**Product:** a palm-size vibration robot that shakes itself along a table on bristle legs and is steered by remote control.

**Who it is for**
- A start-up running evening classes in soldering and microcontrollers. It needs its first teaching robots in learners' hands this term.
- Users are 14 and over, with an instructor present.

**What it must do**
- Drive forward, turn left and turn right on command from an ordinary 38 kHz television remote.
- Cross an A4 sheet lengthwise within a minute.
- Drive for 20 minutes on one set of cells.
- Let a learner trace the circuit by eye and reach every signal with a probe.
- Let the controller be taken out for reprogramming without a soldering iron, and the cells be changed without tools.

**Limits**
- Fits inside a 35 mm cube, ready to run.
- 20 g at most, with cells.
- Stands without toppling on a board tilted 15° in any direction.
- A 4 N push straight up under one leg tip leaves the leg straight.
- Used indoors, on dry, smooth wood or plastic tables.

**What it must work with**
- Supply: 4.5 V nominal.
- The classes' standard controller: 8-pin DIP, pins at 2.54 mm pitch, rows 7.62 mm apart, body 9.3 x 6.4 mm, 20 mA at most from each output.

**Volume and maker**
- 20 a year.
- Made by a small workshop for fine mechanics and hand-soldered electronics. It has no moulds, and cannot cut sheet thinner than 0.3 mm.

## Design

**What has to shake, and how hard**

A bristle robot moves when its legs lose their grip once a turn, so the shaking force should exceed the weight. I budget 14 g, but adding up the parts comes nearer 16 g. I use the heavier figure: 0.016 kg x 9.81 = 0.157 N.

One motor can make a robot creep, but it pulls to one side. Two motors, one on each side and turning opposite ways, give all three commands: both for forward, one alone for a turn. They can't stand end to end with the body. A 6 mm pager motor with its weight is 15.7 mm long, and behind a 20.6 mm body that makes 36 mm. So they lie along the flanks, 18.4 mm apart, with the weights at the front.

The motor comes with a holder and a tungsten weight whose imbalance is about 0.65 g mm. At 7,000 rpm (733 rad/s) the force is 0.65e-6 x 733² = 0.35 N, over twice the robot's weight. Lifting the weight from rest takes 0.65e-6 x 9.81 = 0.0064 mN m. The motor gives 2 mN m/A.

Current is the tighter limit. Each output gives 20 mA, so I pair two for each motor and must stay under 40 mA. Motor, outputs and cells come to about 54 ohm, which would let 83 mA through at stall. With 82 ohm in series the stall current is 4.5 / 136 = 33 mA, or about 0.065 mN m, ten times what starting needs. Running current is about 22 mA. The resistor sees 0.033² x 82 = 0.09 W of its 0.25 W.

**Cells**

Three alkaline cells give 4.5 V. AAA cells are 44.5 mm long and break the size limit. Three LR44 cells in a row are 16.2 mm long and weigh 5.9 g.

**A circuit that can be read**

A small circuit board is the obvious base, and quick to wire. But its tracks are hard for a beginner to follow, and the legs would lever on its pads. I use IC sockets as the structure instead. Any leg can then serve as a terminal, and bare wire joins them in plain sight. The controller needs a socket anyway.

The stack has three layers. The chassis carries sixteen legs in two rows of eight. A bought 16-pin socket, the deck, plugs into it and takes the series resistors and diodes. An 8-pin chip socket plugs into the deck's last two positions, with almost half its length overhanging at the rear. Set wholly on the deck, it would push the cells 5 mm further forward. They would then hang 6.6 mm over the body's front face instead of 1.5 mm, and the front terminal would have to reach out after them. The overhang also leaves four tails free for soldering.

A wire-wrap socket with its posts bent outward would save making the chassis. But bending sixteen posts in a moulded body levers on the moulding, and none is sold ready bent. So I mill the body, 20.6 x 11 x 3.2 mm, from phenolic laminate, which takes glue and bears soldering heat. Bought barbed contacts press into it from below. Each has a crimp barrel for a leg and two leaves for a tail of the deck.

**Legs**

The centre of mass lies about 18 mm above the table. Straight legs in rows 7.62 mm apart would topple sideways at atan(3.8/18) = 12°. Bent out by 45°, the feet stand 9.9 mm from the centre plane, which gives about 29°. Forward is now the worst direction: the front legs are some 6 mm ahead of the centre of mass, so about 18°.

A 4 N push under a tip acts 6.1 mm out from the post: 24 N mm. On 0.6 mm square wire (section modulus 0.036 mm³) that is 680 MPa. Phosphor bronze has little or no margin there; spring steel has plenty. The bend has a 3 mm radius and starts 1.8 mm below the chassis, so the post is straight where the first level of wires is soldered.

A second bend, halfway down the slope, leans the tips 2 mm backward; above it the slope is still straight where a resistor's lead is soldered on. The front pair goes without. Leaning too, it would stand only some 4 mm ahead of the centre of mass, and the robot would topple forward at atan(4/18) = 13°. The left and right legs are mirror images, so with the front pair there are three kinds to bend.

**Holding the cells without a switch**

The cells lie above the deck in a trough printed in PA12, which keeps their live cans off the series resistors. Its cheeks close by 0.4 mm a side, so a cell snaps in. They stop 2 mm short at the front, where two fingers lift out the front cell. In the model below, that is also the switch.

The front terminal is a spring finger in 0.3 mm stainless 301, the thinnest sheet the shop can cut. A thinner sheet could do with a shorter spring; at 0.3 mm I need the length, so the finger starts low on the body and runs up to the cell's middle. Bent aside by about 2.4 mm, it presses with an estimated 2.2 N. At its root that is 2.2 x 13.1 / 0.0495 = 580 MPa, and perhaps 780 MPa at the slit reliefs, against about 965 MPa for the sheet. Cells can be 5.0 mm long instead of 5.4; the stack is then 1.2 mm shorter and the force falls to about 1.1 N.

The finger tries to peel its plate off the body with some 7 N. Two hooks over the deck's front bar take that pull and press on the glue. The rear terminal only has to stand still, so it is a flat phosphor bronze plate glued to the chip socket.

**Wires under the belly**

Under the belly, most of the bare 0.45 mm copper runs at two levels, 1.5 and 3 mm below the chassis, which leaves 1.05 mm of air where two cross. The lowest part there, a resistor, ends 6 mm down, 3 mm clear of the table. The wire bender forms these wires and cuts the straight ones, so twenty robots look alike and a fault is easy to spot. The leads from the cells and to the motors are insulated. The right motor is the same unit as the left; its two leads change places at the tags, so it turns the other way.

The infrared receiver lies over the chip, lens up, carried by its leads. These run outboard of the chip's pins and turn down at the front of the chip socket, so that with the cells out the receiver folds forward.

**Putting it together**

Legs are crimped into their contacts and pressed into the chassis. Deck and chip socket plug in and are glued. The terminals follow, each with its wire already soldered on, then the motors. Next come the motor leads, the bus wires and the resistors underneath. The diodes go into the deck before the series resistors, which lie over their leads. Cradle, programmed chip, receiver and its wires come next. The cells go in last, plus forward; the last one lands on the finger's flared end and pushes it aside.

**Check against the brief**

- Three commands by remote: the circuit provides them; steering to be tested.
- A4 sheet in a minute: to be tested. That needs 5 mm/s; I expect 10 to 30. Legs that only splay sideways would not assure forward drift by their shape, so the tips lean backward too, all but the front pair's, which have to stay where they are for the 15° tilt. The weights turn ahead of that pair and press it down once a turn, so the test must also show whether it holds the robot back.
- 20 minutes a set: to be tested. 46 mA for 20 minutes is 15 mAh of a nominal 110, but button cells sag at this drain. At 3.8 V I still expect 0.2 N of shake.
- 35 mm cube: met without the cell cover, which still has to fit in. About 31.5 mm long over the finger and the rear wire, 28 mm wide over the motor leads, 30.8 mm high.
- 20 g: met, at about 16 g without the cell cover and the receiver's contacts, which have some 4 g left between them.
- 15° tilt: met by estimate, 18° at worst, without the cell cover. Its weight sits high up and in front, and is still to be counted in.
- 4 N on a leg: met for the wire, even where its tip leans 2 mm backward: 4 x (6.1 + 2) / 0.036 = 900 MPa at the wire's corner, against a yield of over 1,200 MPa for hard-drawn spring steel wire; the contact's thin crimp barrel and its grip in the laminate are to be tested.
- Traceable circuit: to be tested with learners. Every chip pin can be probed at a leg or a bare wire, but four of them reach their legs unseen, down through the sockets. The chassis must get their pin numbers marked beside those legs first.
- Chip out without solder: missed. Its pins need 3.2 mm of lift and the folded receiver leaves about 3.3 mm. The receiver's leads won't stand many folds, so it must plug into three contacts of its own and lift off instead. Where these fit beside the chip socket, and whether they hold while it shakes, has to be worked out and tested.
- Cells without tools: to be tested. With the front cell out, the finger springs back, and its flared end then stands only about 0.2 mm ahead of the longest stack, so the last cell just catches it. The flared end has to reach further forward.
- 4.5 V supply and the 8-pin controller: met, with three 1.5 V cells, a socket at 2.54 x 7.62 mm, and 33 mA at most shared by two outputs of 20 mA.
- 20 a year without moulds, no sheet under 0.3 mm: met; the body is milled, the cradle printed, and both terminals are 0.3 mm thick.
- First robots this term: not shown. The receiver's contacts and the cell cover have to be worked out, and delivery dates asked for.

Some weak spots stay open. Most of the legs are live and there is no fuse. Dry wood and plastic don't conduct, but a metal table would short the cells: the plus lead needs a fuse, unless the buyer agrees to a warning instead. The weights turn unguarded, and need guards unless the buyer finds an instructor's eye enough. The cells have no cover, so this is no toy for small children.

That last one can't stay whatever the buyer says, as a swallowed button cell can burn a child's gullet. The cells need a cover over their top and front that opens by hand, but only with two movements at once, and fits in the 4.2 mm of height and 3.5 mm of length that are left, less what the longer flared end takes. Taking out a cell can't be the switch then, as it leaves one lying about: a thin plastic slip, pushed through the cover between finger and front cell, must switch off instead. Until the cover's catch and the slip's way through it are worked out, this need is missed.

**Still open**
- The model below doesn't have the plug-in receiver, the cell cover with its slip, the longer flared end or the pin numbers on the chassis yet.
- All four hold up its release: the cover for safety, the others because the brief asks for what they do.
- The buyer's answer on the fuse and the weights' guards isn't in yet.

design.py (build123d, millimetres) builds the pieces and their assembly, and ends with product, the parts list, where each made piece names the folder of its shop programs. Its other words: bodies: what moves as one, the first standing still; joins: how the copies of a body hold; joints: a tree, each at 0 in the pose drawn; cables: drawn only; order: each copy with the way it comes from, and how far; show: about six seconds of the product at work; yearly: how many are made in a year; spec: the ratings, loads, sizes and flows of such a product; drives: what moves each axis. Part 1 of 2:

FILE: design.py
"""A steerable vibration robot, a stack of three IC sockets on sixteen bent posts."""

from math import cos, radians, sin, sqrt

from build123d import *


# Sizes are in the robot's own frame: x forward, y to its left, z from the chassis' underside
# toward the cells. It lies on its back (ON_BACK). Leg positions count from the rear, 1 to 8.

# The stack of sockets: dual in-line standard, 0.1 inch pitch and 0.3 inch between the rows
PITCH = 2.54
ROW_Y = 7.62 / 2
POSITIONS = 8
BODY_L, BODY_W, BODY_R = 20.6, 11, 0.3
CHASSIS_H, DECK_H = 3.2, 3.4
DECK_TOP = CHASSIS_H + DECK_H

# Chassis: the body of a wire-wrap socket. No socket is sold with bent posts, so it is milled from laminate, with round inside corners
INSIDE_R = 0.6
HOLE_D, HOLE_X = 2.2, 6.4
LANE_W, LANE_DEEP, LAND_L = 4.2, 0.15, 2.8  # the land crosses the whole lane
PANEL_L, PANEL_W, PANEL_DEEP, PANEL_X = 5, 3.6, 0.35, 0.4
MARK_D, MARK_DEEP, MARK_X, MARK_Y, PANEL_MARK_D = 1.2, 0.1, 9.4, 1.3, 1.6
MOUTH_L, MOUTH_W, MOUTH_DEEP, MOUTH_Y = 1.8, 2.9, 0.4, 3.75
CLIP_HOLE_D = 1.7
RECESS_L, RECESS_W, RECESS_DEEP, RECESS_R = 18, 4.6, 2, 1.8  # in its top

# Bought sockets: the deck and the chip socket
DECK_SHIFT = 0.4  # the deck's contacts stand ahead of the posts
FRAME_W, BAR_L, BAR_H = 5.6, 2.4, 2  # the deck is an open frame: two rails and three cross bars
FUNNEL_L, FUNNEL_W, FUNNEL_DEEP = 2, 1.5, 0.5
SOCKET_L, SOCKET_W, SOCKET_H = 10.2, 10.2, 4.5
CHANNEL_W, CHANNEL_DEEP, NOTCH_D = 3, 0.8, 1.8
WINDOW_L, WINDOW_X = 2.6, 2
GROOVE_W, GROOVE_DEEP, GROOVE_Y = 0.4, 0.3, 2.2
SEAT_RIB_L, SEAT_RIB_W = 8, 0.8  # the chip seats on two ribs

# Legs
POST = 0.6  # the stock square wire nearest to a wire-wrap post's 0.64
KNEE_Z, KNEE_R, SPLAY = 3, 3, 45
SHIN = 8.6
TIP_LEAN = 2  # backward, from halfway down the shin, on all but the front pair
POINT_L, POINT_W = 0.3, 0.2

# Bought leg clips: a U round the post, with two lugs
CLIP_L, CLIP_W, CLIP_T, LUG_W = 1.7, 2, 0.25, 0.7
SLEEVE_D, SLEEVE_TOP, SLEEVE_SLIT, SLEEVE_TAPER = 1.71, 2, 1.2, (0.3, 0.08)  # a split sleeve fills the chassis' hole
BARBS, BARB_OUT, BARB_L = 3, 0.04, 0.6  # and bites into the laminate
CLIP_LEAF_L, CLIP_LEAF_W = 0.5, 0.8  # in it, a crimp barrel for the leg and two leaves for a tail of the deck

# Contacts of all three sockets: two leaves that press on the faces of a flat lead
LEAF_T, LEAF_R, LEAF_LEAN, LEAF_TIP = 0.12, 0.3, 24, 0.5
LEAF_GAP = 0.12  # as drawn, without a lead; the lead spreads them
NOSE_DEEP = 0.8
CONTACT_L, CONTACT_W, CONTACT_BASE, CONTACT_PLAY = 1, 1, 0.5, 0.15
TAIL_L, TAIL_W, TAIL_T, TAIL_POINT = 2.5, 0.5, 0.25, 0.3

# Bus wires and leads: 25 gauge; with the resistors under the chassis they go on late in the build
WIRE_D, WIRE_R, LEAD_R = 0.45, 0.8, 0.45
SOLDER_D, SOLDER_H, JOINT_L, JOINT_D, SOLDER_FILM = 1.6, 0.9, 1.7, 1.1, 0.01
UPPER_Z, LOWER_Z = -1.5, -3  # the levels at which they pass under the chassis: 1 mm of air where two cross
LEFT_RUN_Y, RIGHT_RUN_Y, GROUND_RUN_Y, GROUND_TURN_Y = 2, 0.55, -0.1, -1.1  # and their lanes
SIDE_Y, RISER_X, LOOP_X = 5.9, -11.3, -15.6  # the receiver's wires pass beside and behind the chip socket
LAP, OVERRUN, RAMP = 2, 0.7, 1.3  # of a soldered end along another wire, beyond a post, and from level to level

# Bought pager motors, 6 x 12, each with its holder and its weight
MOTOR_D, MOTOR_L = 6, 12
MOTOR_X, MOTOR_Y, MOTOR_Z = -1.6, 9.2, 3.3  # middle of the rear face
CAN_WALL, CAN_R = 0.25, 0.5
TUBE_D, TUBE_BORE, TUBE_FROM, BOSS_L = 2, 1.5, 4.2, 0.5
SHAFT_D, SHAFT_PLAY, LEAD_IN = 0.8, 0.04, 0.1
BUSH_L = 1
MAGNET_D, MAGNET_FROM, MAGNET_L = 4.1, 4.4, 6.6
COIL_D, COIL_BORE, COIL_FROM, COIL_L = 5.2, 4.4, 3, 7.8
CARRIER_L, COMMUTATOR_D, COMMUTATOR_L = 0.8, 1.4, 1.7
CAP_L, CAP_FLOOR, CAP_WALL = 2.4, 0.7, 0.4
THRUST_D, THRUST_T = 1.6, 0.2
BRUSH_T, BRUSH_W, BRUSH_Z, TAG_AT, TAG_W, TAG_OUT = 0.1, 0.5, 1.6, 1.8, 0.5, 0.4
WALL_WRAP, FINGER_WRAP, FINGER_W, HOLDER_TIP = 70, 20, 1.9, 0.4
LIP_W, LIP_AT, HOLDER_T, HOLDER_R = 5.2, 2.2, 0.15, 0.3
STOP_W, STOP_H, STOP_NOTCH = 1.6, 1.7, 0.4
WEIGHT_R, WEIGHT_L, WEIGHT_GAP = 2.8, 2.7, 0.5
RIB_W, RIB_H, RIB_CHAMFER, RIB_ROOT = 1.9, 1.2, 0.4, 0.2
WEIGHT_TURN = {1: 0, -1: 40}  # left, right; at 0 the heavy side is toward the holder's full wall

# Cells: IEC LR44
CELL_D, CELL_L, CELLS = 11.6, 5.4, 3
BUTTON_D, BUTTON_L = 8.6, 0.4

# Cell cradle: it seats all three cells in a row, and keeps their live cans off the series resistors
CRADLE_WALL, CRADLE_PLAY, CRADLE_CHAMFER = 0.8, 0.1, 0.3
TROUGH_D = 11.9  # the cells lie on its floor, and slide along it under the finger
CHEEK_BARB, CHEEK_LAND, CHEEK_FLARE = 0.4, 0.3, 45  # a cell spreads each cheek by so much, and snaps in with about 2 N
PINCH_L, PINCH_DEEP = 2, 3.5  # the cheeks end short, so that two fingers reach the front cell
FOOT_L = 2.2

# Cell terminals
STRIP = 0.3  # the thinnest sheet that the laser cuts
TERMINAL_R = 1.2
FRONT_W, FRONT_H, FRONT_CORNER = 10, 5, 2.2
HOOK_Y, HOOK_W, HOOK_L = 2.25, 0.9, 1.5  # two hooks reach behind the deck's front bar, and take the finger's pull
SLIT_W, SLIT_FROM, SLIT_END_D = 0.3, 2.5, 1.4  # the slits end in round reliefs
SPRING_ROOT_W, SPRING_TIP_W = 3.3, 1  # tapered, so that it bends evenly
SPRING_OUT, SPRING_BACK, SPRING_REACH = 28, 10, 4.5
SPRING_LIP, SPRING_FLARE = 4, 60  # its lead-in ends ahead of the stack even when the finger is free
SPRING_PRESS, SPRING_FREE = 0.4, 15  # the finger reaches so far into the stack, and its knee is bent so many degrees further
REAR_W, REAR_SHOULDER, REAR_TOP_W, REAR_H = 7.6, 4.5, 3, 10.2
REAR_TAG_W, REAR_TAG_L, REAR_EAR_Y = 1.6, 1.5, 4.9  # solder tags for the minus wire and for the receiver's ground

# Electronic parts
CHIP_L, CHIP_W, CHIP_H, CHIP_STANDOFF, CHIP_DRAFT = 9.3, 6.35, 3.3, 0.5, 7  # JEDEC MS-001, DIP-8
CHIP_NOTCH_D, CHIP_NOTCH_DEEP = 1.6, 0.5
DIMPLE_D, DIMPLE_DEEP, DIMPLE_X, DIMPLE_Y = 0.9, 0.15, 2.5, 1.7
PIN_T, PIN_W, PIN_L, SHOULDER_W, END_SHOULDER_W = 0.25, 0.46, 3.2, 1.5, 1.1
RESISTOR_L, RESISTOR_D, WAIST_D, RESISTOR_UP = 6.3, 2.4, 2, 2.3
PLUG_DEEP = 2.4
DIODE_L, DIODE_D, DIODE_Y, DIODE_UP, DIODE_STUB = 3.8, 1.8, 6.7, 1.4, 1.2  # DO-35
RECEIVER_L, RECEIVER_W, RECEIVER_T, RECEIVER_H = 6.95, 6, 5.6, 3.9  # TSOP48 case, with and without its lens
LENS_R, LENS_W, RECEIVER_LEAD_UP = 2.2, 5.8, 1.3
RECEIVER_X, OUTER_STUB, GROUND_STUB, GROUND_Y = -8.5, 1, 2.3, 4.6  # its leads leave this face, and turn aside behind the fold
CAPACITOR_L, CAPACITOR_W, PAD_L, PAD_W, PAD_T = 3.2, 1.6, 0.8, 1.2, 0.1  # EIA 3216 case
FILTER_Y, FILTER_Z, FILTER_TURN_Y, PULL_X, PULL_Y = 0.3, -4.8, -3.5, -1.9, -1.85


def pocket_x(position):
    return (position - (POSITIONS + 1) / 2) * PITCH


def post_x(position):
    return pocket_x(position) - CLIP_L / 2 + CLIP_T + POST / 2


def contact_x(position):
    """Positions 0 and -1 are the chip socket's overhanging ones."""
    return pocket_x(position) + DECK_SHIFT


LAND_X = PANEL_X - (PANEL_L + LAND_L) / 2
LEG_CORNERS = [(0, 0, SLEEVE_TOP), (0, 0, -KNEE_Z), (0, SHIN * sin(radians(SPLAY)), -KNEE_Z - SHIN * cos(radians(SPLAY)))]
RELIEF_AT = LIP_AT - 2 * HOLDER_R
SOCKET_X = contact_x(0.5)
SOCKET_TOP = DECK_TOP + SOCKET_H
CHIP_Z = SOCKET_TOP + CHIP_STANDOFF
REAR_X = SOCKET_X + SOCKET_L / 2
CELL_X = REAR_X + STRIP
CELL_Z = DECK_TOP + RESISTOR_UP + sqrt(((CELL_D + RESISTOR_D) / 2 + CRADLE_WALL + CRADLE_PLAY) ** 2 - ROW_Y**2)
TOP = CELL_Z + CELL_D / 2
BAR_TOP = CHASSIS_H + BAR_H
RECEIVER_BASE = TOP - RECEIVER_T
RECEIVER_Z = RECEIVER_BASE + RECEIVER_LEAD_UP
FOLD_X = REAR_X - WIRE_D / 2  # its leads turn down here, outboard of the chip's pins; with the cells out it folds forward, and frees the chip
WEIGHT_AT = MOTOR_L + BOSS_L + WEIGHT_GAP
ON_POST = (POST + WIRE_D) / 2  # from a post's middle to that of a wire that lies against it
ON_TAIL = (TAIL_W + WIRE_D) / 2
PAST = ROW_Y + OVERRUN  # a wire's end, just beyond its post
ON_BACK = Pos(0, 0, TOP) * Rot(180, 0, 0)
STANDING, HANGING = (Align.CENTER, Align.CENTER, Align.MIN), (Align.CENTER, Align.CENTER, Align.MAX)


# Bent strips: lists of (straight length, turn to the left, inside radius), and a last straight

def wing_runs():
    """From the middle of a clip's web round to the front of one wing."""
    return [(CLIP_W / 2 - LEAF_R - CLIP_T, 90, LEAF_R), (CLIP_L - LEAF_R - CLIP_T, 0, 0)]


def leaf_runs(inner, height):
    """Up from a root so far from the middle, in to a nose at that height, and out again as a lead-in."""
    lean, both = radians(LEAF_LEAN), 2 * LEAF_R + LEAF_T
    slope = (inner - LEAF_GAP / 2 - both * (1 - cos(lean))) / sin(lean)
    return [(height - slope * cos(lean) - both * sin(lean), LEAF_LEAN, LEAF_R), (slope, -2 * LEAF_LEAN, LEAF_R), (LEAF_TIP, 0, 0)]


def holder_runs(wrap):
    """From the middle of the base round the corner, out to the can, and round it."""
    return [(MOTOR_D / 2 - HOLDER_R, 90, HOLDER_R), (MOTOR_Y - BODY_W / 2 - HOLDER_T - HOLDER_R, wrap, MOTOR_D / 2), (HOLDER_TIP, 0, 0)]


def lip_runs():
    rise = MOTOR_Y - BODY_W / 2 - sqrt((MOTOR_D / 2) ** 2 - LIP_AT**2)
    return [(LIP_AT - HOLDER_R, 90, HOLDER_R), (rise - HOLDER_T - HOLDER_R, 0, 0)]


def stop_runs():
    """From the middle of the base to one end, and up across the can's face."""
    return [(MOTOR_L / 2 - HOLDER_R, 90, HOLDER_R), (STOP_H - HOLDER_T - HOLDER_R, 0, 0)]


def spring_runs():
    """From the foot of the plate out, back to the middle of the front cell, and out again as a lead-in."""
    out, back, mid = radians(SPRING_OUT), radians(SPRING_BACK), TERMINAL_R + STRIP / 2
    ahead = BODY_L / 2 + mid * (1 - cos(out)) + SPRING_REACH * sin(out) + mid * (cos(back) - cos(out)) - mid * (1 - cos(back))
    length = (ahead + SPRING_PRESS - CELL_X - CELLS * CELL_L) / sin(back)
    return [(SLIT_FROM + STRIP, -SPRING_OUT, TERMINAL_R), (SPRING_REACH, SPRING_OUT + SPRING_BACK, TERMINAL_R), (length, -SPRING_FLARE, TERMINAL_R), (SPRING_LIP, 0, 0)]


def hook_runs():
    """From the top of the plate over the deck's front bar, and down behind it."""
    return [(BAR_TOP - FRONT_H, 180, BAR_L / 2), (HOOK_L, 0, 0)]


def strip_section(start, heading, runs, thickness):
    """The section of a bent strip whose middle line leaves start along heading (degrees)."""
    here, way, half = Vector(start), Vector(1, 0).rotate(Axis.Z, heading), thickness / 2
    left = lambda: way.rotate(Axis.Z, 90)
    with BuildSketch() as section:
        with BuildLine():
            Line(here + left() * half, here - left() * half)
            for length, turn, radius in runs:
                if length:
                    for side in (half, -half):
                        Line(here + left() * side, here + left() * side + way * length)
                    here += way * length
                if turn:
                    pivot = Axis(here + left() * (radius + half) * (1 if turn > 0 else -1), (0, 0, 1))
                    swing = lambda point, angle: pivot.position + (point - pivot.position).rotate(Axis.Z, angle)
                    for side in (half, -half):
                        ThreePointArc(*(swing(here + left() * side, turn * part) for part in (0, 0.5, 1)))
                    here, way = swing(here, turn), way.rotate(Axis.Z, turn)
            Line(here + left() * half, here - left() * half)
        make_face()
    return section.sketch


def mirrored(half):
    """A symmetric outline from the corners of its right half."""
    with BuildSketch() as outline:
        Polygon(*half, *[(-x, y) for x, y in reversed(half)], align=None)
    return outline.sketch


def bent_wire(corners, radius=WIRE_R):
    with BuildPart() as wire:
        with BuildLine() as path:
            if len(corners) > 2:
                FilletPolyline(*corners, radius=radius)
            else:
                Line(*corners)
        with BuildSketch(Plane(corners[0], z_dir=Vector(corners[1]) - Vector(corners[0]))):
            Circle(WIRE_D / 2)
        sweep(path=path.line)
    return wire.part


# Chassis and legs

def make_chassis():
    with BuildPart() as chassis:
        with BuildSketch():
            RectangleRounded(BODY_L, BODY_W, BODY_R)
        extrude(amount=CHASSIS_H)
        # For each leg a mouth, with ribs between; its floor stops the clip, and its sides keep it from turning
        with BuildSketch(), GridLocations(PITCH, 2 * MOUTH_Y, POSITIONS, 2):
            RectangleRounded(MOUTH_L, MOUTH_W, INSIDE_R)
        extrude(amount=MOUTH_DEEP, mode=Mode.SUBTRACT)
        with GridLocations(PITCH, 2 * ROW_Y, POSITIONS, 2):
            Hole(CLIP_HOLE_D / 2)
        # A sunk lane between the rows, with a land, a panel and three round marks
        with BuildSketch(), Locations((LAND_X, 0)), GridLocations(BODY_L + LAND_L, 0, 2, 1):
            RectangleRounded(BODY_L, LANE_W, INSIDE_R)
        extrude(amount=LANE_DEEP, mode=Mode.SUBTRACT)
        with BuildSketch(), Locations((PANEL_X, 0)):
            RectangleRounded(PANEL_L, PANEL_W, INSIDE_R)
        extrude(amount=PANEL_DEEP, mode=Mode.SUBTRACT)
        Cylinder(PANEL_MARK_D / 2, PANEL_DEEP + MARK_DEEP, align=STANDING, mode=Mode.SUBTRACT)
        with Locations((-MARK_X, 0)), GridLocations(0, 2 * MARK_Y, 1, 2):
            Cylinder(MARK_D / 2, LANE_DEEP + MARK_DEEP, align=STANDING, mode=Mode.SUBTRACT)
        with BuildSketch(Plane.XY.offset(CHASSIS_H)):
            RectangleRounded(RECESS_L, RECESS_W, RECESS_R)
        extrude(amount=-RECESS_DEEP, mode=Mode.SUBTRACT)
        with GridLocations(2 * HOLE_X, 0, 2, 1):
            Hole(HOLE_D / 2)
    return chassis.part


def bent_leg(lean):
    """It splays toward +y, its tip leans so far toward +x, and it ends in a blunt point."""
    top, knee, foot = LEG_CORNERS
    ankle = [tuple((a + b) / 2 for a, b in zip(knee, foot))] if lean else []
    with BuildPart() as leg:
        with BuildLine() as path:
            FilletPolyline(top, knee, *ankle, (lean, *foot[1:]), radius=KNEE_R)
        with BuildSketch(Plane.XY.offset(SLEEVE_TOP)):
            Rectangle(POST, POST)
        sweep(path=path.line)
        end = leg.faces().sort_by(Axis.Z)[0]
        chamfer(end.edges(), (POST - POINT_W) / 2, POINT_L, reference=end)
    return leg.part


def make_left_leg():
    """Left and right are mirror images; the right one is turned half a turn in its place."""
    return bent_leg(-TIP_LEAN)


def make_right_leg():
    return bent_leg(TIP_LEAN)


def make_front_leg():
    return bent_leg(0)


# Bought contacts and sockets

def make_leg_clip():
    """Its origin is on the axis of its hole, level with the chassis' underside."""
    inner, post = CLIP_LEAF_W / 2 - LEAF_T, (post_x(1) - pocket_x(1), 0)
    wing = strip_section(((CLIP_T - CLIP_L) / 2, 0), -90, wing_runs(), CLIP_T)
    leaf = strip_section((inner + LEAF_T / 2, MOUTH_DEEP), 90, leaf_runs(inner, CHASSIS_H - NOSE_DEEP - MOUTH_DEEP), LEAF_T)
    with BuildPart() as clip:
        # The sleeve, tapered at its leading end, and its barbs
        with Locations((0, 0, MOUTH_DEEP)):
            Cylinder(SLEEVE_D / 2, SLEEVE_TOP - MOUTH_DEEP, align=STANDING)
        end = clip.faces().sort_by(Axis.Z)[-1]
        chamfer(end.edges(), *reversed(SLEEVE_TAPER), reference=end)
        with BuildSketch(Plane.XY.offset(MOUTH_DEEP + LEAF_T)):
            Circle(SLEEVE_D / 2 - LEAF_T)
            Rectangle(SLEEVE_D, SLEEVE_SLIT, align=(Align.MIN, Align.CENTER))
        extrude(amount=SLEEVE_TOP, mode=Mode.SUBTRACT)
        with Locations((0, 0, SLEEVE_TOP / 2)), PolarLocations((SLEEVE_D - LEAF_T) / 2, BARBS, 180):
            Cone(LEAF_T / 2 + BARB_OUT, LEAF_T / 4, BARB_L, align=STANDING)
        # The barrel; its shut end sets the leg's height
        with Locations((*post, MOUTH_DEEP)):
            Box(POST + 2 * LEAF_T, POST + 2 * LEAF_T, SLEEVE_TOP + LEAF_T - MOUTH_DEEP, align=STANDING)
        with Locations(post):
            Box(POST, POST, SLEEVE_TOP, align=STANDING, mode=Mode.SUBTRACT)
        with BuildSketch(Plane.YZ.offset(DECK_SHIFT)):
            add(leaf)
            mirror(about=Plane.YZ)
        extrude(amount=CLIP_LEAF_L / 2, both=True)
        with BuildSketch(Plane.XY.offset(-LEAF_T)):
            add(wing)
            mirror(about=Plane.XZ)
        extrude(amount=LEAF_T + MOUTH_DEEP)
        with Locations(((CLIP_L - LUG_W) / 2, 0)), GridLocations(0, CLIP_W - 2 * CLIP_T + LUG_W, 1, 2):
            Box(LUG_W, LUG_W, LEAF_T, align=HANGING)
    return clip.part


def contact_pocket(height, shift=0):
    """A seat for a contact's base, room for its leaves, a funnel for the lead."""
    room = (CONTACT_L + CONTACT_PLAY, CONTACT_W + 2 * CONTACT_PLAY)
    with BuildPart() as pocket:
        Box(CONTACT_L, CONTACT_W, CONTACT_BASE, align=STANDING)
        with Locations((0, 0, CONTACT_BASE)):
            Box(*room, height - FUNNEL_DEEP - CONTACT_BASE, align=STANDING)
        with BuildSketch(Plane.XY.offset(height - FUNNEL_DEEP)):
            Rectangle(*room)
        with BuildSketch(Plane.XY.offset(height)), Locations((shift, 0)):
            Rectangle(FUNNEL_L, FUNNEL_W)
        loft()
    return pocket.part


def make_deck():
    pocket = contact_pocket(DECK_H, -DECK_SHIFT)
    with BuildPart() as deck:
        with BuildSketch():
            RectangleRounded(BODY_L, BODY_W, BODY_R)
            with GridLocations((BODY_L - BAR_L) / 2, 0, 2, 1):
                Rectangle((BODY_L - 3 * BAR_L) / 2, FRAME_W, mode=Mode.SUBTRACT)
        extrude(amount=DECK_H)
        with Locations((DECK_SHIFT, 0)), GridLocations(PITCH, 2 * ROW_Y, POSITIONS, 2):
            add(pocket, mode=Mode.SUBTRACT)
        with Locations((0, 0, BAR_H)):
            Box(BODY_L, FRAME_W, DECK_H, align=STANDING, mode=Mode.SUBTRACT)
    return deck.part


def make_chip_socket():
    pocket = contact_pocket(SOCKET_H)
    with BuildPart() as socket:
        with BuildSketch():
            RectangleRounded(SOCKET_L, SOCKET_W, BODY_R)
            with Locations((-SOCKET_L / 2 - NOTCH_D / 6, 0)):
                Circle(NOTCH_D / 2, mode=Mode.SUBTRACT)
            with GridLocations(2 * WINDOW_X, 0, 2, 1):
                Rectangle(WINDOW_L, CHANNEL_W, mode=Mode.SUBTRACT)
        extrude(amount=SOCKET_H)
        with GridLocations(PITCH, 2 * ROW_Y, 4, 2):
            add(pocket, mode=Mode.SUBTRACT)
        Box(SOCKET_L, CHANNEL_W, CHANNEL_DEEP, align=STANDING, mode=Mode.SUBTRACT)
        with GridLocations(0, 2 * GROOVE_Y, 1, 2):
            Box(SOCKET_L, GROOVE_W, GROOVE_DEEP, align=STANDING, mode=Mode.SUBTRACT)
            with Locations((0, 0, SOCKET_H)):
                Box(SEAT_RIB_L, SEAT_RIB_W, CHIP_STANDOFF, align=STANDING)
    return socket.part


def contact(height):
    """For a socket of this height: a base with two leaves, and a flat tail that plugs into the socket below."""
    inner = CONTACT_W / 2 - LEAF_T
    leaf = strip_section((inner + LEAF_T / 2, 0), 90, leaf_runs(inner, height - NOSE_DEEP), LEAF_T)
    tail = mirrored([(TAIL_W / 4, -TAIL_L), (TAIL_W / 2, TAIL_POINT - TAIL_L), (TAIL_W / 2, 0)])
    with BuildPart() as spring:
        with BuildSketch(Plane.YZ):
            add(leaf)
            mirror(about=Plane.YZ)
            Rectangle(CONTACT_W, CONTACT_BASE, align=(Align.CENTER, Align.MIN))
        extrude(amount=CONTACT_L / 2, both=True)
        with BuildSketch(Plane.XZ):
            add(tail)
        extrude(amount=TAIL_T / 2, both=True)
    return spring.part


def make_deck_contact():
    return contact(DECK_H)


def make_chip_contact():
    return contact(SOCKET_H)


# Cell bay

def make_cell_cradle():
    """A trough whose cheeks spring over the cells. It stands on two bars of the deck, and against the rear terminal."""
    rear, front, middle = CELL_X, BODY_L / 2 - CRADLE_PLAY, CELL_Z + (TROUGH_D - CELL_D) / 2
    mouth = CELL_D / 2 - CHEEK_BARB
    lip = middle + sqrt((TROUGH_D / 2) ** 2 - mouth**2) + CHEEK_LAND
    flare = Vector(mouth, lip) + Vector(CELL_D, 0).rotate(Axis.Z, CHEEK_FLARE)
    opening = mirrored([(mouth, middle), (mouth, lip), (flare.X, flare.Y)])
    with BuildPart() as cradle:
        # The rear foot fits between the rails, the front foot between the hooks
        with BuildSketch(Plane.XY.offset(BAR_TOP)):
            Rectangle(FOOT_L, FRAME_W - 2 * CRADLE_PLAY)
            with Locations((front - FOOT_L / 2, 0)):
                Rectangle(FOOT_L, 2 * (HOOK_Y - HOOK_W / 2 - CRADLE_PLAY))
        extrude(amount=CELL_Z - BAR_TOP)
        chamfer(cradle.edges().group_by(Axis.Z)[0], CRADLE_CHAMFER)
        with BuildSketch(Plane.YZ.offset(rear)), Locations((0, middle)):
            Circle(TROUGH_D / 2 + CRADLE_WALL)
        extrude(amount=front - rear)
        with BuildSketch(Plane.YZ.offset(rear)):
            add(opening)
            with Locations((0, middle)):
                Circle(TROUGH_D / 2)
        extrude(amount=front - rear, mode=Mode.SUBTRACT)
        with BuildSketch(Plane.XZ) as relief:
            with Locations((front, CELL_Z - PINCH_DEEP)):
                Rectangle(2 * PINCH_L, CELL_D, align=(Align.CENTER, Align.MIN))
            fillet(relief.vertices(), PINCH_L / 2)
        extrude(amount=CELL_D, both=True, mode=Mode.SUBTRACT)
    return cradle.part


def finger_half(z):
    """Half the finger's width at this height."""
    return (SPRING_ROOT_W + (SPRING_TIP_W - SPRING_ROOT_W) * (z - SLIT_FROM) / (TOP - SLIT_FROM)) / 2


def front_plate():
    """The foot and its two ears, without finger and hooks."""
    between = mirrored([(SPRING_ROOT_W / 2 + SLIT_W, SLIT_FROM), (HOOK_Y - HOOK_W / 2, FRONT_H)])
    with BuildSketch() as plate:
        with Locations((0, FRONT_H / 2)):
            RectangleRounded(FRONT_W, FRONT_H, FRONT_CORNER)
        add(between, mode=Mode.SUBTRACT)
        with Locations((0, SLIT_FROM)), GridLocations(SPRING_ROOT_W + SLIT_END_D, 0, 2, 1):
            Circle(SLIT_END_D / 2, mode=Mode.SUBTRACT)
    return plate.sketch


def make_front_terminal():
    plate, taper = front_plate(), mirrored([(finger_half(z), z) for z in (SLIT_FROM, TOP)])
    spring, hook = (strip_section((BODY_L / 2 + STRIP / 2, z), 90, runs, STRIP) for z, runs in ((0, spring_runs()), (FRONT_H, hook_runs())))
    with BuildPart() as terminal:
        with BuildSketch(Plane.XZ):
            add(spring)
        extrude(amount=SPRING_ROOT_W, both=True)
        with BuildSketch(Plane.YZ):
            add(taper)
        extrude(amount=BODY_L, mode=Mode.INTERSECT)
        with BuildSketch(Plane.YZ.offset(BODY_L / 2)):
            add(plate)
        extrude(amount=STRIP)
        with BuildSketch(*(Plane.XZ.offset(side * HOOK_Y) for side in (1, -1))):
            add(hook)
        extrude(amount=HOOK_W / 2, both=True)
    return terminal.part


def make_rear_terminal():
    """It stands on the deck's rails; one solder tag hangs between them, the other stands out to the right."""
    outline = mirrored([(REAR_TAG_W / 2, -REAR_TAG_L), (REAR_TAG_W / 2, 0), (REAR_W / 2, 0), (REAR_W / 2, REAR_SHOULDER), (REAR_TOP_W / 2, REAR_H)])
    with BuildPart() as terminal:
        with BuildSketch(Plane.YZ) as plate:
            add(outline)
            fillet(plate.vertices().group_by(Axis.Y)[-1], REAR_TOP_W / 3)
            with Locations((0, REAR_SHOULDER)):
                Rectangle(REAR_EAR_Y, LAP, align=(Align.MAX, Align.MIN))
        extrude(amount=STRIP)
    return terminal.part


# Bought drives. Holder, motor and weight are built along z from the motor's rear face

def make_motor_holder():
    """Its base lies toward -y, its full wall toward +x."""
    base = (0, BODY_W / 2 + HOLDER_T / 2 - MOTOR_Y)
    wall, finger, lip = (strip_section(base, 0, runs, HOLDER_T) for runs in (holder_runs(WALL_WRAP), holder_runs(FINGER_WRAP), lip_runs()))
    stop = strip_section((0, base[1]), 0, stop_runs(), HOLDER_T)
    with BuildPart() as holder:
        with BuildSketch():
            add(finger)
        extrude(amount=FINGER_W)
        with BuildSketch(Plane.XY.offset(MOTOR_L - FINGER_W)):
            add(finger)
        extrude(amount=FINGER_W)
        with BuildSketch(Plane.XY.offset((MOTOR_L - LIP_W) / 2)):
            add(lip)
        extrude(amount=LIP_W)
        with Locations(base):
            Box(RELIEF_AT, HOLDER_T, MOTOR_L, align=(Align.MIN, Align.CENTER, Align.MIN))
        mirror(about=Plane.YZ, mode=Mode.REPLACE)
        with BuildSketch():
            add(wall)
        extrude(amount=MOTOR_L)
        # A tab at each end shuts the can in, between two relief notches
        with Locations((*base, 0), (*base, MOTOR_L)):
            Box(STOP_W + 2 * STOP_NOTCH, HOLDER_T, 2 * (HOLDER_R + HOLDER_T), mode=Mode.SUBTRACT)
        with BuildSketch(Plane((0, 0, MOTOR_L / 2), x_dir=(0, 0, 1), z_dir=(-1, 0, 0))):
            add(stop)
            mirror(about=Plane.YZ)
        extrude(amount=STOP_W / 2, both=True)
    return holder.part


def make_weight():
    """Its heavy side lies toward +x; the motor's maker swages the rib onto the shaft."""
    with BuildPart() as weight:
        with BuildSketch() as outline:
            Circle(WEIGHT_R)
            split(bisect_by=Plane.YZ)
            Rectangle(RIB_H, RIB_W, align=(Align.MAX, Align.CENTER))
            chamfer(outline.vertices().group_by(Axis.X)[0], RIB_CHAMFER)
            fillet(outline.vertices().filter_by(lambda v: abs(v.X) < 1e-6 and abs(v.Y) < WEIGHT_R / 2), RIB_ROOT)
            Circle(SHAFT_D / 2, mode=Mode.SUBTRACT)
        extrude(amount=WEIGHT_L)
        chamfer(weight.edges().group_by(Axis.Z)[-1].filter_by(GeomType.CIRCLE).sort_by(SortBy.RADIUS)[0], LEAD_IN)
    return weight.part


def sleeve(outside, bore, length):
    with BuildPart() as ring:
        Cylinder(outside / 2, length, align=STANDING)
        Hole(bore / 2)
    return ring.part


def make_motor_can():
    with BuildPart() as can:
        Cylinder(MOTOR_D / 2, MOTOR_L, align=STANDING)
        fillet(can.edges().group_by(Axis.Z)[-1], CAN_R)
        Cylinder(MOTOR_D / 2 - CAN_WALL, MOTOR_L - CAN_WALL, align=STANDING, mode=Mode.SUBTRACT)
        Hole(TUBE_D / 2)
    return can.part


def make_motor_tube():
    return sleeve(TUBE_D, TUBE_BORE, MOTOR_L + BOSS_L - TUBE_FROM)


def make_motor_bush():
    return sleeve(TUBE_BORE, SHAFT_D + SHAFT_PLAY, BUSH_L)


def make_motor_magnet():
    return sleeve(MAGNET_D, TUBE_D, MAGNET_L)


def make_motor_coil():
    return sleeve(COIL_D, COIL_BORE, COIL_L)


def make_motor_commutator():
    """With the disc that carries the coil."""
    with BuildPart() as commutator:
        Cylinder(COIL_BORE / 2, CARRIER_L, align=STANDING)
        Cylinder(COMMUTATOR_D / 2, COMMUTATOR_L, align=HANGING)
        Hole(SHAFT_D / 2)
    return commutator.part


def make_motor_shaft():
    with BuildPart() as shaft:
        Cylinder(SHAFT_D / 2, WEIGHT_AT + WEIGHT_L - CAP_FLOOR - THRUST_T, align=STANDING)
        chamfer(shaft.edges().filter_by(GeomType.CIRCLE), LEAD_IN)
    return shaft.part


def make_motor_thrust_plate():
    with BuildPart() as plate:
        Cylinder(THRUST_D / 2, THRUST_T, align=STANDING)
    return plate.part


def make_motor_brush():
    """A solder tag through the end cap, and a leaf that lies on the commutator."""
    with BuildPart() as brush:
        with Locations((TAG_AT, COMMUTATOR_D / 2, -TAG_OUT)):
            Box(TAG_W, BRUSH_T, TAG_OUT + BRUSH_Z, align=(Align.CENTER, Align.MIN, Align.MIN))
        with Locations((TAG_AT + TAG_W / 2, COMMUTATOR_D / 2, BRUSH_Z)):
            Box(TAG_AT + TAG_W + COMMUTATOR_D / 4, BRUSH_T, BRUSH_W, align=(Align.MAX, Align.MIN, Align.MIN))
    return brush.part


def make_motor_end_cap():
    brush = make_motor_brush()
    with BuildPart() as cap:
        Cylinder(MOTOR_D / 2 - CAN_WALL, CAP_L, align=STANDING)
        with Locations((0, 0, CAP_FLOOR)):
            Cylinder(MOTOR_D / 2 - CAN_WALL - CAP_WALL, CAP_L, align=STANDING, mode=Mode.SUBTRACT)
        with PolarLocations(0, 2):
            add(brush, mode=Mode.SUBTRACT)
    return cap.part


# Bought electronic parts

def make_cell():
    """Its minus button lies on z = 0."""
    with BuildPart() as cell:
        with Locations((0, 0, BUTTON_L)):
            Cylinder(CELL_D / 2, CELL_L - BUTTON_L, align=STANDING)
        fillet(cell.edges().filter_by(GeomType.CIRCLE), BUTTON_L)
        Cylinder(BUTTON_D / 2, BUTTON_L, align=STANDING)
    return cell.part


def make_chip():
    """Its notch is at the front, its dimple on the side of pin 1."""
    with BuildPart() as chip:
        with Locations((0, 0, CHIP_H / 2)):
            Box(CHIP_L, CHIP_W, PIN_T)
        for face in chip.faces().filter_by(Axis.Z):
            extrude(face, amount=(CHIP_H - PIN_T) / 2, taper=CHIP_DRAFT)
        with Locations((CHIP_L / 2, 0, CHIP_H)):
            Cylinder(CHIP_NOTCH_D / 2, 2 * CHIP_NOTCH_DEEP, mode=Mode.SUBTRACT)
        with Locations((DIMPLE_X, DIMPLE_Y, CHIP_H)):
            Cylinder(DIMPLE_D / 2, 2 * DIMPLE_DEEP, mode=Mode.SUBTRACT)
    return chip.part


def chip_lead(shoulder):
    """A lead of the left row; z = 0 is the chip's underside."""
    drop = CHIP_H / 2 + CHIP_STANDOFF - PIN_T
    section = strip_section((CHIP_W / 2, CHIP_H / 2), 0, [(ROW_Y - CHIP_W / 2 - PIN_T, -90, PIN_T / 2), (drop, 0, 0)], PIN_T)
    with BuildPart() as lead:
        with BuildSketch(Plane.YZ):
            add(section)
        extrude(amount=shoulder / 2, both=True)
        with Locations((0, ROW_Y, -CHIP_STANDOFF)):
            Box(PIN_W, PIN_T, PIN_L, align=HANGING)
        chamfer(lead.faces().sort_by(Axis.Z)[0].edges(), LEAD_IN)
    return lead.part


def make_chip_lead():
    return chip_lead(SHOULDER_W)


def make_chip_end_lead():
    return chip_lead(END_SHOULDER_W)


def make_resistor():
    """A quarter-watt carbon film body along x."""
    end, cap, waist = RESISTOR_L / 2, RESISTOR_D / 2, WAIST_D / 2
    with BuildPart() as resistor:
        with BuildSketch() as profile:
            with BuildLine():
                Polyline((0, waist), (0, 0), (end, 0), (end, WIRE_D))
                Spline((end, WIRE_D), (end - cap, cap), tangents=((-0.4, 1), (-1, 0)))
                Line((end - cap, cap), (end / 2, cap))
                Spline((end / 2, cap), (end / 4, waist), tangents=((-1, 0), (-1, 0)))
                Line((end / 4, waist), (0, waist))
            make_face()
            mirror(about=Plane.YZ)
        revolve(axis=Axis.X)
    return resistor.part


def make_diode():
    with BuildPart() as diode:
        Cylinder(DIODE_D / 2, DIODE_L, rotation=(0, 90, 0))
        fillet(diode.edges().filter_by(GeomType.CIRCLE), DIODE_D / 5)
    return diode.part


def make_receiver():
    """It lies on z = 0 with its lens up; its leads leave at x = 0."""
    with BuildPart() as receiver:
        with Locations((-RECEIVER_L / 2, 0, RECEIVER_T - LENS_R)):
            Cylinder(LENS_R, LENS_W, rotation=(90, 0, 0))
        fillet(receiver.edges().filter_by(GeomType.CIRCLE), BODY_R)
        with BuildSketch():
            with Locations((-RECEIVER_L / 2, 0)):
                RectangleRounded(RECEIVER_L, RECEIVER_W, BODY_R)
        extrude(amount=RECEIVER_H)
    return receiver.part


def make_capacitor():
    """A moulded body along y; it stands on its pads, on z = 0."""
    with BuildPart() as capacitor:
        with Locations((0, 0, PAD_T)):
            Box(CAPACITOR_W, CAPACITOR_L, CAPACITOR_W - PAD_T, align=STANDING)
        chamfer(capacitor.edges().group_by(Axis.Z)[-1], LEAD_IN)
    return capacitor.part


def make_capacitor_pad():
    with BuildPart() as pad:
        Box(PAD_W, PAD_L, PAD_T, align=STANDING)
    return pad.part


SERIES_X = contact_x(6.5)  # the middle of the series resistors, and of the diodes
CAPACITOR_AT = (RECEIVER_X + CAPACITOR_W / 2 + LEAD_IN, PITCH / 2, RECEIVER_Z + WIRE_D / 2)  # across the receiver's ground and supply leads
FILTER_X = post_x(2) + ON_POST
CROSS_X = post_x(6) + ON_POST
LAP_Z = UPPER_Z - WIRE_D  # of the ends that lie on the cross wire


def make_series_lead():
    """From the resistor's end down into the deck."""
    return bent_wire([(RESISTOR_L / 2, 0, 0), (1.5 * PITCH, 0, 0), (1.5 * PITCH, 0, -RESISTOR_UP - PLUG_DEEP)], LEAD_R)


def diode_lead(way):
    """From one end of the diode, in under the series resistor and down into the deck."""
    across, low = ROW_Y - DIODE_Y, WIRE_D - DIODE_UP
    end, hole = way * DIODE_L / 2, way * PITCH / 2
    return bent_wire([(end, 0, 0), (end + way * DIODE_STUB, 0, 0), (hole, across + DIODE_STUB, low), (hole, across, low), (hole, across, -DIODE_UP - PLUG_DEEP)], LEAD_R)


def make_diode_lead_a():
    """A and B are mirror images. On both sides the front lead is the cathode."""
    return diode_lead(1)


def make_diode_lead_b():
    return diode_lead(-1)


def make_pull_down_rear_lead():
    x = post_x(1) + ON_POST
    return bent_wire([(PULL_X - RESISTOR_L / 2, PULL_Y, LOWER_Z), (x, PULL_Y, LOWER_Z), (x, PAST, LOWER_Z)])


def make_pull_down_front_lead():
    return bent_wire([(PULL_X + RESISTOR_L / 2, PULL_Y, LOWER_Z), (CROSS_X - RAMP, PULL_Y, LOWER_Z), (CROSS_X, PULL_Y, LAP_Z), (CROSS_X, JOINT_L / 2 - ROW_Y, LAP_Z)], LEAD_R)


def make_filter_left_lead():
    return bent_wire([(FILTER_X, FILTER_Y + RESISTOR_L / 2, FILTER_Z), (FILTER_X, PAST - FILTER_Z - KNEE_Z, FILTER_Z)])


def make_filter_right_lead():
    return bent_wire([(FILTER_X, FILTER_Y - RESISTOR_L / 2, FILTER_Z), (FILTER_X, FILTER_TURN_Y, FILTER_Z), (FILTER_X - LAP, FILTER_TURN_Y, FILTER_Z)], LEAD_R)


def receiver_lead(start, stub, lane):
    """Forward, aside to a lane outboard of the chip's pins, on to the fold, and down."""
    turn = RECEIVER_X + stub
    level = [(RECEIVER_X, start), (turn, start), (turn, lane), (FOLD_X, lane)]
    return bent_wire([*((x, y, RECEIVER_Z) for x, y in level), (FOLD_X, lane, SOCKET_TOP + LEAD_IN)], LEAD_R)


def make_receiver_supply_lead():
    return receiver_lead(PITCH, OUTER_STUB, SIDE_Y)


def make_receiver_output_lead():
    return receiver_lead(-PITCH, OUTER_STUB, -SIDE_Y)


def make_receiver_ground_lead():
    return receiver_lead(0, GROUND_STUB, -GROUND_Y)


def make_solder_bead():
    """The solder round the root of a post; a motor lead ends in its open side, +y."""
    with BuildPart() as bead:
        Cylinder(SOLDER_D / 2, SOLDER_H, align=HANGING)
        fillet(bead.edges().group_by(Axis.Z)[0], SOLDER_D * 0.4)
        fillet(bead.edges().group_by(Axis.Z)[-1], SOLDER_D / 8)
        with Locations((0, (SOLDER_D - POST) / 2)):
            Box(POST, SOLDER_D, 2 * SOLDER_H, mode=Mode.SUBTRACT)
    return bead.part


def make_solder_joint():
    """The solder over a bus wire that runs along y, and lies against a post or a tail on its -x side."""
    with BuildPart() as joint:
        with BuildSketch():
            Ellipse(JOINT_D / 2, JOINT_L / 2)
            split(bisect_by=Plane.YZ)
        revolve(axis=Axis.Y)
        with BuildSketch(Plane.XZ):
            SlotCenterPoint((0, JOINT_D), (0, 0), WIRE_D + 2 * SOLDER_FILM)
        extrude(amount=JOINT_L, both=True, mode=Mode.SUBTRACT)
        split(bisect_by=Plane.YZ.offset(-WIRE_D / 2))
    return joint.part


# Bare bus wires, by their corners

ROOT_Z, END_Z = DECK_TOP - TAIL_L / 3, DECK_TOP - TAIL_L * 0.7  # two levels on the overhanging tails
INNER_TAIL_X, OUTER_TAIL_X = contact_x(0) - ON_TAIL, contact_x(-1) - ON_TAIL
FEED_X, TURN_X, RISE_X, LOOP_Z = post_x(5) + ON_POST, post_x(1.35), FOLD_X - WIRE_D, DECK_TOP + SOCKET_H / 2
WIRES = {
    # chip pin 3 to pin 5, under the overhang
    "pin_link": [(INNER_TAIL_X, PAST, ROOT_Z), (INNER_TAIL_X, PAST - LAP, ROOT_Z), (contact_x(-1) + ON_TAIL, LAP - PAST, ROOT_Z), (contact_x(-1) + ON_TAIL, -PAST, ROOT_Z)],
    # pin 5 to left leg 5
    "left_output_wire": [(OUTER_TAIL_X, -PAST, END_Z), (OUTER_TAIL_X, LEFT_RUN_Y / 2, END_Z), (INNER_TAIL_X, LEFT_RUN_Y, UPPER_Z), (FEED_X, LEFT_RUN_Y, UPPER_Z), (FEED_X, PAST, UPPER_Z)],
    # pin 6 to right leg 1, which is pin 7, and on to right leg 5
    "right_output_wire": [(INNER_TAIL_X, -ROW_Y, ROOT_Z), (INNER_TAIL_X, -ROW_Y, CHASSIS_H), (INNER_TAIL_X, ON_POST - ROW_Y, UPPER_Z), (TURN_X, ON_POST - ROW_Y, UPPER_Z),
                          (TURN_X, RIGHT_RUN_Y, UPPER_Z), (FEED_X, RIGHT_RUN_Y, UPPER_Z), (FEED_X, -PAST, UPPER_Z)],
    # right leg 2 to the cross wire
    "ground_wire": [(FILTER_X, -PAST, UPPER_Z), (FILTER_X, GROUND_TURN_Y, UPPER_Z), (FILTER_X + RAMP, GROUND_RUN_Y, LOWER_Z), (CROSS_X - RAMP, GROUND_RUN_Y, LOWER_Z),
                    (CROSS_X, GROUND_RUN_Y, LAP_Z), (CROSS_X, LAP, LAP_Z)],
    # between both legs 6
    "cross_wire": [(0, -PAST, 0), (0, PAST, 0)],
    # leg 7 to leg 8
    "leg_link": [(-OVERRUN, 0, 0), (PITCH + OVERRUN, 0, 0)],
    # filter resistor to the receiver's supply
    "supply_wire": [(FILTER_X - OVERRUN, FILTER_TURN_Y, FILTER_Z - WIRE_D), (FILTER_X - OVERRUN - LAP, FILTER_TURN_Y, FILTER_Z - WIRE_D), (RISER_X, SIDE_Y, LOWER_Z),
                    (RISER_X, SIDE_Y, LOOP_Z), (RISE_X, SIDE_Y, LOOP_Z), (RISE_X, SIDE_Y, SOCKET_TOP + LAP)],
    # pin 4 round the rear of the chip socket to the receiver's output
    "signal_wire": [(OUTER_TAIL_X, ROW_Y - OVERRUN, ROOT_Z), (OUTER_TAIL_X, SIDE_Y, ROOT_Z), (LOOP_X, SIDE_Y, LOOP_Z), (LOOP_X, -SIDE_Y, LOOP_Z), (RISE_X, -SIDE_Y, LOOP_Z), (RISE_X, -SIDE_Y, SOCKET_TOP + LAP)],
}


def make_pin_link():
    return bent_wire(WIRES["pin_link"])


def make_left_output_wire():
    return bent_wire(WIRES["left_output_wire"])


def make_right_output_wire():
    return bent_wire(WIRES["right_output_wire"])


def make_ground_wire():
    return bent_wire(WIRES["ground_wire"])


def make_cross_wire():
    return bent_wire(WIRES["cross_wire"])


def make_leg_link():
    return bent_wire(WIRES["leg_link"])


def make_supply_wire():
    return bent_wire(WIRES["supply_wire"])


def make_signal_wire():
    return bent_wire(WIRES["signal_wire"])


SIDES = (1, -1)  # left, right
LEGS = [(side, position) for side in SIDES for position in range(1, POSITIONS + 1)]
BEADS = [(side, position) for side in SIDES for position in (1, 2, 6, 7)]  # the legs with solder round their roots
PINS = [(1, 2), (1, 1), (1, 0), (1, -1), (-1, -1), (-1, 0), (-1, 1), (-1, 2)]  # side and position of chip pins 1 to 8
# Where a bus wire is soldered across a leg (side, position) or across the tail of a chip pin (pin, level), and the way to the wire
POST_JOINTS = [(-1, 2, 0), *[(side, position, 0) for side in SIDES for position in (5, 6)], *[(side, position, -90 * side) for side in SIDES for position in (7, 8)]]
TAIL_JOINTS = [(3, ROOT_Z, 180), (4, ROOT_Z, 180), (5, ROOT_Z, 0), (5, END_Z, 180)]


def at(x, y, z):
    return ON_BACK * Pos(x, y, z)


def facing(side):
    return Rot(0, 0, 90 - 90 * side)


def drive(side, along=0, turn=0):
    """A place on a motor's axis, measured from its rear face. The right motor is the same unit as the left, turned half a turn about its shaft."""
    return at(MOTOR_X + along, side * MOTOR_Y, MOTOR_Z) * Rot(0, 90, 0) * facing(side) * Rot(0, 0, turn)

if __name__ == "__main__":
    left_leg, right_leg, front_leg = make_left_leg(), make_right_leg(), make_front_leg()
    clip, deck_contact, chip_contact = make_leg_clip(), make_deck_contact(), make_chip_contact()
    holder, weight, can, tube, bush, magnet = make_motor_holder(), make_weight(), make_motor_can(), make_motor_tube(), make_motor_bush(), make_motor_magnet()
    coil, commutator, shaft, thrust, brush, cap = make_motor_coil(), make_motor_commutator(), make_motor_shaft(), make_motor_thrust_plate(), make_motor_brush(), make_motor_end_cap()
    cell, lead, end_lead, resistor, series_lead = make_cell(), make_chip_lead(), make_chip_end_lead(), make_resistor(), make_series_lead()
    diode, lead_a, lead_b, pad, link = make_diode(), make_diode_lead_a(), make_diode_lead_b(), make_capacitor_pad(), make_leg_link()
    bead, joint = make_solder_bead(), make_solder_joint()
    series = [at(SERIES_X, side * ROW_Y, DECK_TOP + RESISTOR_UP) for side in SIDES]
    diodes = [at(SERIES_X, side * DIODE_Y, DECK_TOP + DIODE_UP) * facing(side) for side in SIDES]
    assembly = Compound(children=[
        ON_BACK * make_chassis(),  # Chassis-1
        *[at(post_x(k), ROW_Y, 0) * left_leg for k in range(1, POSITIONS)],  # Left leg
        *[at(post_x(k), -ROW_Y, 0) * facing(-1) * right_leg for k in range(1, POSITIONS)],  # Right leg
        *[at(post_x(POSITIONS), side * ROW_Y, 0) * facing(side) * front_leg for side in SIDES],  # Front leg
        *[at(pocket_x(k), side * ROW_Y, 0) * clip for side, k in LEGS],  # Leg clip
        at(0, 0, CHASSIS_H) * make_deck(),  # Deck-1
        *[at(contact_x(k), side * ROW_Y, CHASSIS_H) * deck_contact for side, k in LEGS],  # Deck contact
        at(SOCKET_X, 0, DECK_TOP) * make_chip_socket(),  # Chip socket-1
        *[at(contact_x(k), side * ROW_Y, DECK_TOP) * chip_contact for side, k in PINS],  # Chip contact
        ON_BACK * make_front_terminal(),  # Front terminal-1
        at(REAR_X, 0, DECK_TOP) * make_rear_terminal(),  # Rear terminal-1
        ON_BACK * make_cell_cradle(),  # Cell cradle-1
        *[drive(side) * holder for side in SIDES],  # Motor holder
        *[drive(side) * can for side in SIDES],  # Motor can
        *[drive(side, TUBE_FROM) * tube for side in SIDES],  # Motor bearing tube
        *[drive(side, z) * bush for side in SIDES for z in (TUBE_FROM, MOTOR_L + BOSS_L - BUSH_L)],  # Motor bush
        *[drive(side, MAGNET_FROM) * magnet for side in SIDES],  # Motor magnet
        *[drive(side) * cap for side in SIDES],  # Motor end cap
        *[drive(side, 0, turn) * brush for side in SIDES for turn in (0, 180)],  # Motor brush
        *[drive(side, CAP_FLOOR) * thrust for side in SIDES],  # Motor thrust plate
        *[drive(side, CAP_FLOOR + THRUST_T) * shaft for side in SIDES],  # Motor shaft
        *[drive(side, COIL_FROM) * commutator for side in SIDES],  # Motor commutator
        *[drive(side, COIL_FROM) * coil for side in SIDES],  # Motor coil
        *[drive(side, WEIGHT_AT, WEIGHT_TURN[side]) * weight for side in SIDES],  # Weight
        *[at(CELL_X + k * CELL_L, 0, CELL_Z) * Rot(0, 90, 0) * cell for k in range(CELLS)],  # Cell
        at(SOCKET_X, 0, CHIP_Z) * make_chip(),  # Chip-1
        *[at(contact_x(k), 0, CHIP_Z) * facing(side) * lead for side, k in PINS if k in (0, 1)],  # Chip lead
        *[at(contact_x(k), 0, CHIP_Z) * facing(side) * end_lead for side, k in PINS if k in (-1, 2)],  # Chip end lead
        *[place * resistor for place in series],  # Series resistor
        *[place * facing(end) * series_lead for place in series for end in SIDES],  # Series resistor lead
        *[place * diode for place in diodes],  # Diode
        *[place * lead_a for place in diodes],  # Diode lead A
        *[place * lead_b for place in diodes],  # Diode lead B
        at(PULL_X, PULL_Y, LOWER_Z) * resistor,  # Pull down resistor-1
        ON_BACK * make_pull_down_rear_lead(),  # Pull down rear lead-1
        ON_BACK * make_pull_down_front_lead(),  # Pull down front lead-1
        at(FILTER_X, FILTER_Y, FILTER_Z) * Rot(0, 0, 90) * resistor,  # Filter resistor-1
        ON_BACK * make_filter_left_lead(),  # Filter left lead-1
        ON_BACK * make_filter_right_lead(),  # Filter right lead-1
        at(RECEIVER_X, 0, RECEIVER_BASE) * make_receiver(),  # Receiver-1
        ON_BACK * make_receiver_supply_lead(),  # Receiver supply lead-1
        ON_BACK * make_receiver_ground_lead(),  # Receiver ground lead-1
        ON_BACK * make_receiver_output_lead(),  # Receiver output lead-1
        at(*CAPACITOR_AT) * make_capacitor(),  # Capacitor-1
        *[at(*CAPACITOR_AT) * Pos(0, end * (PAD_L - CAPACITOR_L) / 2, 0) * pad for end in SIDES],  # Capacitor pad
        ON_BACK * make_pin_link(),  # Pin link-1
        ON_BACK * make_left_output_wire(),  # Left output wire-1
        ON_BACK * make_right_output_wire(),  # Right output wire-1
        ON_BACK * make_ground_wire(),  # Ground wire-1
        at(CROSS_X, 0, UPPER_Z) * make_cross_wire(),  # Cross wire-1
        *[at(post_x(7), side * (ROW_Y - ON_POST), UPPER_Z) * link for side in SIDES],  # Leg link
        ON_BACK * make_supply_wire(),  # Supply wire-1
        ON_BACK * make_signal_wire(),  # Signal wire-1
        *[at(post_x(k), side * ROW_Y, -LEAF_T) * facing(side) * bead for side, k in BEADS],  # Solder bead
        *[at(post_x(k), side * ROW_Y, UPPER_Z) * Rot(0, 0, way) * Pos(ON_POST, 0) * joint for side, k, way in POST_JOINTS],  # Post joint
        *[at(contact_x(PINS[pin - 1][1]), PINS[pin - 1][0] * ROW_Y, z) * Rot(0, 0, way) * Pos(ON_TAIL, 0) * joint for pin, z, way in TAIL_JOINTS],  # Tail joint
    ])


def point(x, y, z):
    """From the robot's frame to the floor's."""
    return [x, -y, TOP - z]


def cable(d, finish, *route):
    points = [Vector(point(*p)) for p in route]
    ways = [(points[min(k + 1, len(points) - 1)] - points[max(k - 1, 0)]).normalized() for k in range(len(points))]
    return {"d": d, "finish": finish, "through": [["frame", list(p), list(w)] for p, w in zip(points, ways)]}


def tag(side, way):
    """A motor's solder tag: way 1 is the one by the holder's full wall, way -1 the one by its fingers."""
    return (MOTOR_X - TAG_OUT, side * (MOTOR_Y + way * (COMMUTATOR_D + BRUSH_T) / 2), MOTOR_Z - side * way * TAG_AT)


def made(name, material, finish, **more):
    return {name: {"folder": name.lower().replace(" ", "_"), "material": material, "finish": finish, **more}}


def bought(unit, parts, **more):
    return {name: {"bought": unit, "material": material, "finish": finish, **({"grams": grams} if grams else {}), **more} for name, (material, finish, grams) in parts.items()}


def put(names, way, travel):
    return {"put": names, "from": [way[0], -way[1], -way[2]], "travel": travel}


def copies(name, numbers):
    return [f"{name}-{n}" for n in numbers]


def leg_at(side, position):
    if position == POSITIONS:
        return f"Front leg-{SIDES.index(side) + 1}"
    return f"{'Left' if side == 1 else 'Right'} leg-{position}"


def contact_at(side, position):
    return f"Deck contact-{LEGS.index((side, position)) + 1}"


def motor(n):
    single = ["holder", "can", "bearing tube", "magnet", "end cap", "thrust plate", "shaft", "commutator", "coil"]
    return [*(f"Motor {part}-{n}" for part in single), *copies("Motor bush", (2 * n - 1, 2 * n)), *copies("Motor brush", (2 * n - 1, 2 * n)), f"Weight-{n}"]


UP, DOWN, AHEAD, BEHIND = (0, 0, 1), (0, 0, -1), (1, 0, 0), (-1, 0, 0)
ALL = range(1, len(LEGS) + 1)
TIN, BRONZE, SOLDER = ("copper", "tin", None), ("phosphor bronze", "tin", None), ("tin", "tin", None)
DECK_SOCKET, CHIP_SOCKET = (f"dual-leaf IC socket DIP-{pins}, 2.54 x 7.62, 1 A" for pins in (16, 8))
ROTORS = {1: "left rotor", 2: "right rotor"}

product = {
    "name": "Vibration robot",
    "yearly": 20,
    "pieces": {
        # The laminate takes glue, and bears the heat of soldering on the legs
        **made("Chassis", "phenolic laminate", "#2f3037 plastic"),
        # Tinned spring wire bears a knock of 4 N; a socket's post is phosphor bronze, in one piece with its clip
        **made("Left leg", "spring steel", "tin"),
        **made("Right leg", "spring steel", "tin"),
        **made("Front leg", "spring steel", "tin"),
        **bought("dual-leaf crimp contact for 0.6 square wire, barbed for a 1.7 hole, 1 A", {"Leg clip": BRONZE}, flexible=True),
        **bought(DECK_SOCKET, {"Deck": ("PBT-GF30", "#2f3037 plastic", None)}),
        **bought(DECK_SOCKET, {"Deck contact": BRONZE}, flexible=True),
        **bought(CHIP_SOCKET, {"Chip socket": ("PBT-GF30", "black plastic", None)}),
        **bought(CHIP_SOCKET, {"Chip contact": BRONZE}, flexible=True),
        **made("Front terminal", "stainless spring steel 301", "tin", flexible=True),
        **made("Rear terminal", "phosphor bronze", "tin"),
        **made("Cell cradle", "PA12", "black plastic"),
        **{name: piece for wire in WIRES for name, piece in made(wire.replace("_", " ").capitalize(), "copper", "tin").items()},
        **bought("coreless pager vibration motor 6 x 12 with holder and tungsten weight, 3 V, 12000 rpm at 45 mA, 11 ohm", {
            "Motor holder": ("stainless spring steel 301", "stainless steel", None), "Weight": ("tungsten alloy", "nickel", 0.67),
            "Motor can": ("steel", "nickel", 0.46), "Motor bearing tube": ("brass", "brass", 0.1), "Motor bush": ("sintered bronze", "bronze", 0.01),
            "Motor magnet": ("neodymium", "nickel", 0.5), "Motor end cap": ("PBT", "black plastic", 0.04), "Motor brush": ("silver alloy", "brass", 0.002),
            "Motor thrust plate": ("PTFE", "white plastic", 0.001), "Motor shaft": ("stainless steel", "stainless steel", 0.06),
            "Motor commutator": ("PBT", "white plastic", 0.02), "Motor coil": ("copper", "copper", 0.25)}),
        **bought("alkaline button cell LR44, 1.5 V 0.11 Ah", {"Cell": ("steel", "nickel", 1.95)}),
        **bought("microcontroller PICAXE-08M, DIP-8, 4.5 V", {"Chip": ("epoxy", "black plastic", 0.37), "Chip lead": TIN, "Chip end lead": TIN}),
        **bought("resistor 82 ohm 0.25 W", {"Series resistor": ("ceramic", "#d2ad85 paint", 0.1), "Series resistor lead": TIN}),
        **bought("resistor 33 kilohm 0.25 W", {"Pull down resistor": ("ceramic", "#d2ad85 paint", 0.1), "Pull down rear lead": TIN, "Pull down front lead": TIN}),
        **bought("resistor 200 ohm 0.25 W", {"Filter resistor": ("ceramic", "#d2ad85 paint", 0.1), "Filter left lead": TIN, "Filter right lead": TIN}),
        **bought("diode 1N4148, 100 V", {"Diode": ("glass", "#c8552b plastic", 0.04), "Diode lead A": TIN, "Diode lead B": TIN}),
        **bought("infrared receiver module 38 kHz, 4.5 V", {"Receiver": ("epoxy", "#1d1420 plastic", 0.33), "Receiver supply lead": TIN, "Receiver ground lead": TIN, "Receiver output lead": TIN}),
        **bought("tantalum capacitor 4.7 uF 10 V, case 3216", {"Capacitor": ("epoxy", "#e0962c plastic", 0.03), "Capacitor pad": TIN}),
        **bought("solder, as melted", {"Solder bead": SOLDER, "Post joint": SOLDER, "Tail joint": SOLDER}),
    },
    "bodies": {"frame": ["Chassis-1"], **{name: [f"{part}-{n}" for part in ("Motor shaft", "Motor commutator", "Motor coil", "Weight")] for n, name in ROTORS.items()}},
    "joins": [
        # Each leg is crimped into its clip, and the clip is pressed into the chassis up to its shoulder
        *[[leg_at(*LEGS[n - 1]), f"Leg clip-{n}", "crimp"] for n in ALL],
        *[[f"Leg clip-{n}", "Chassis-1", "press"] for n in ALL],
        # The sockets plug into each other, and the chip into the top one: the leaves of each contact grip the tail or lead from above
        *[[f"Deck contact-{n}", f"Leg clip-{n}", "clamp"] for n in ALL],
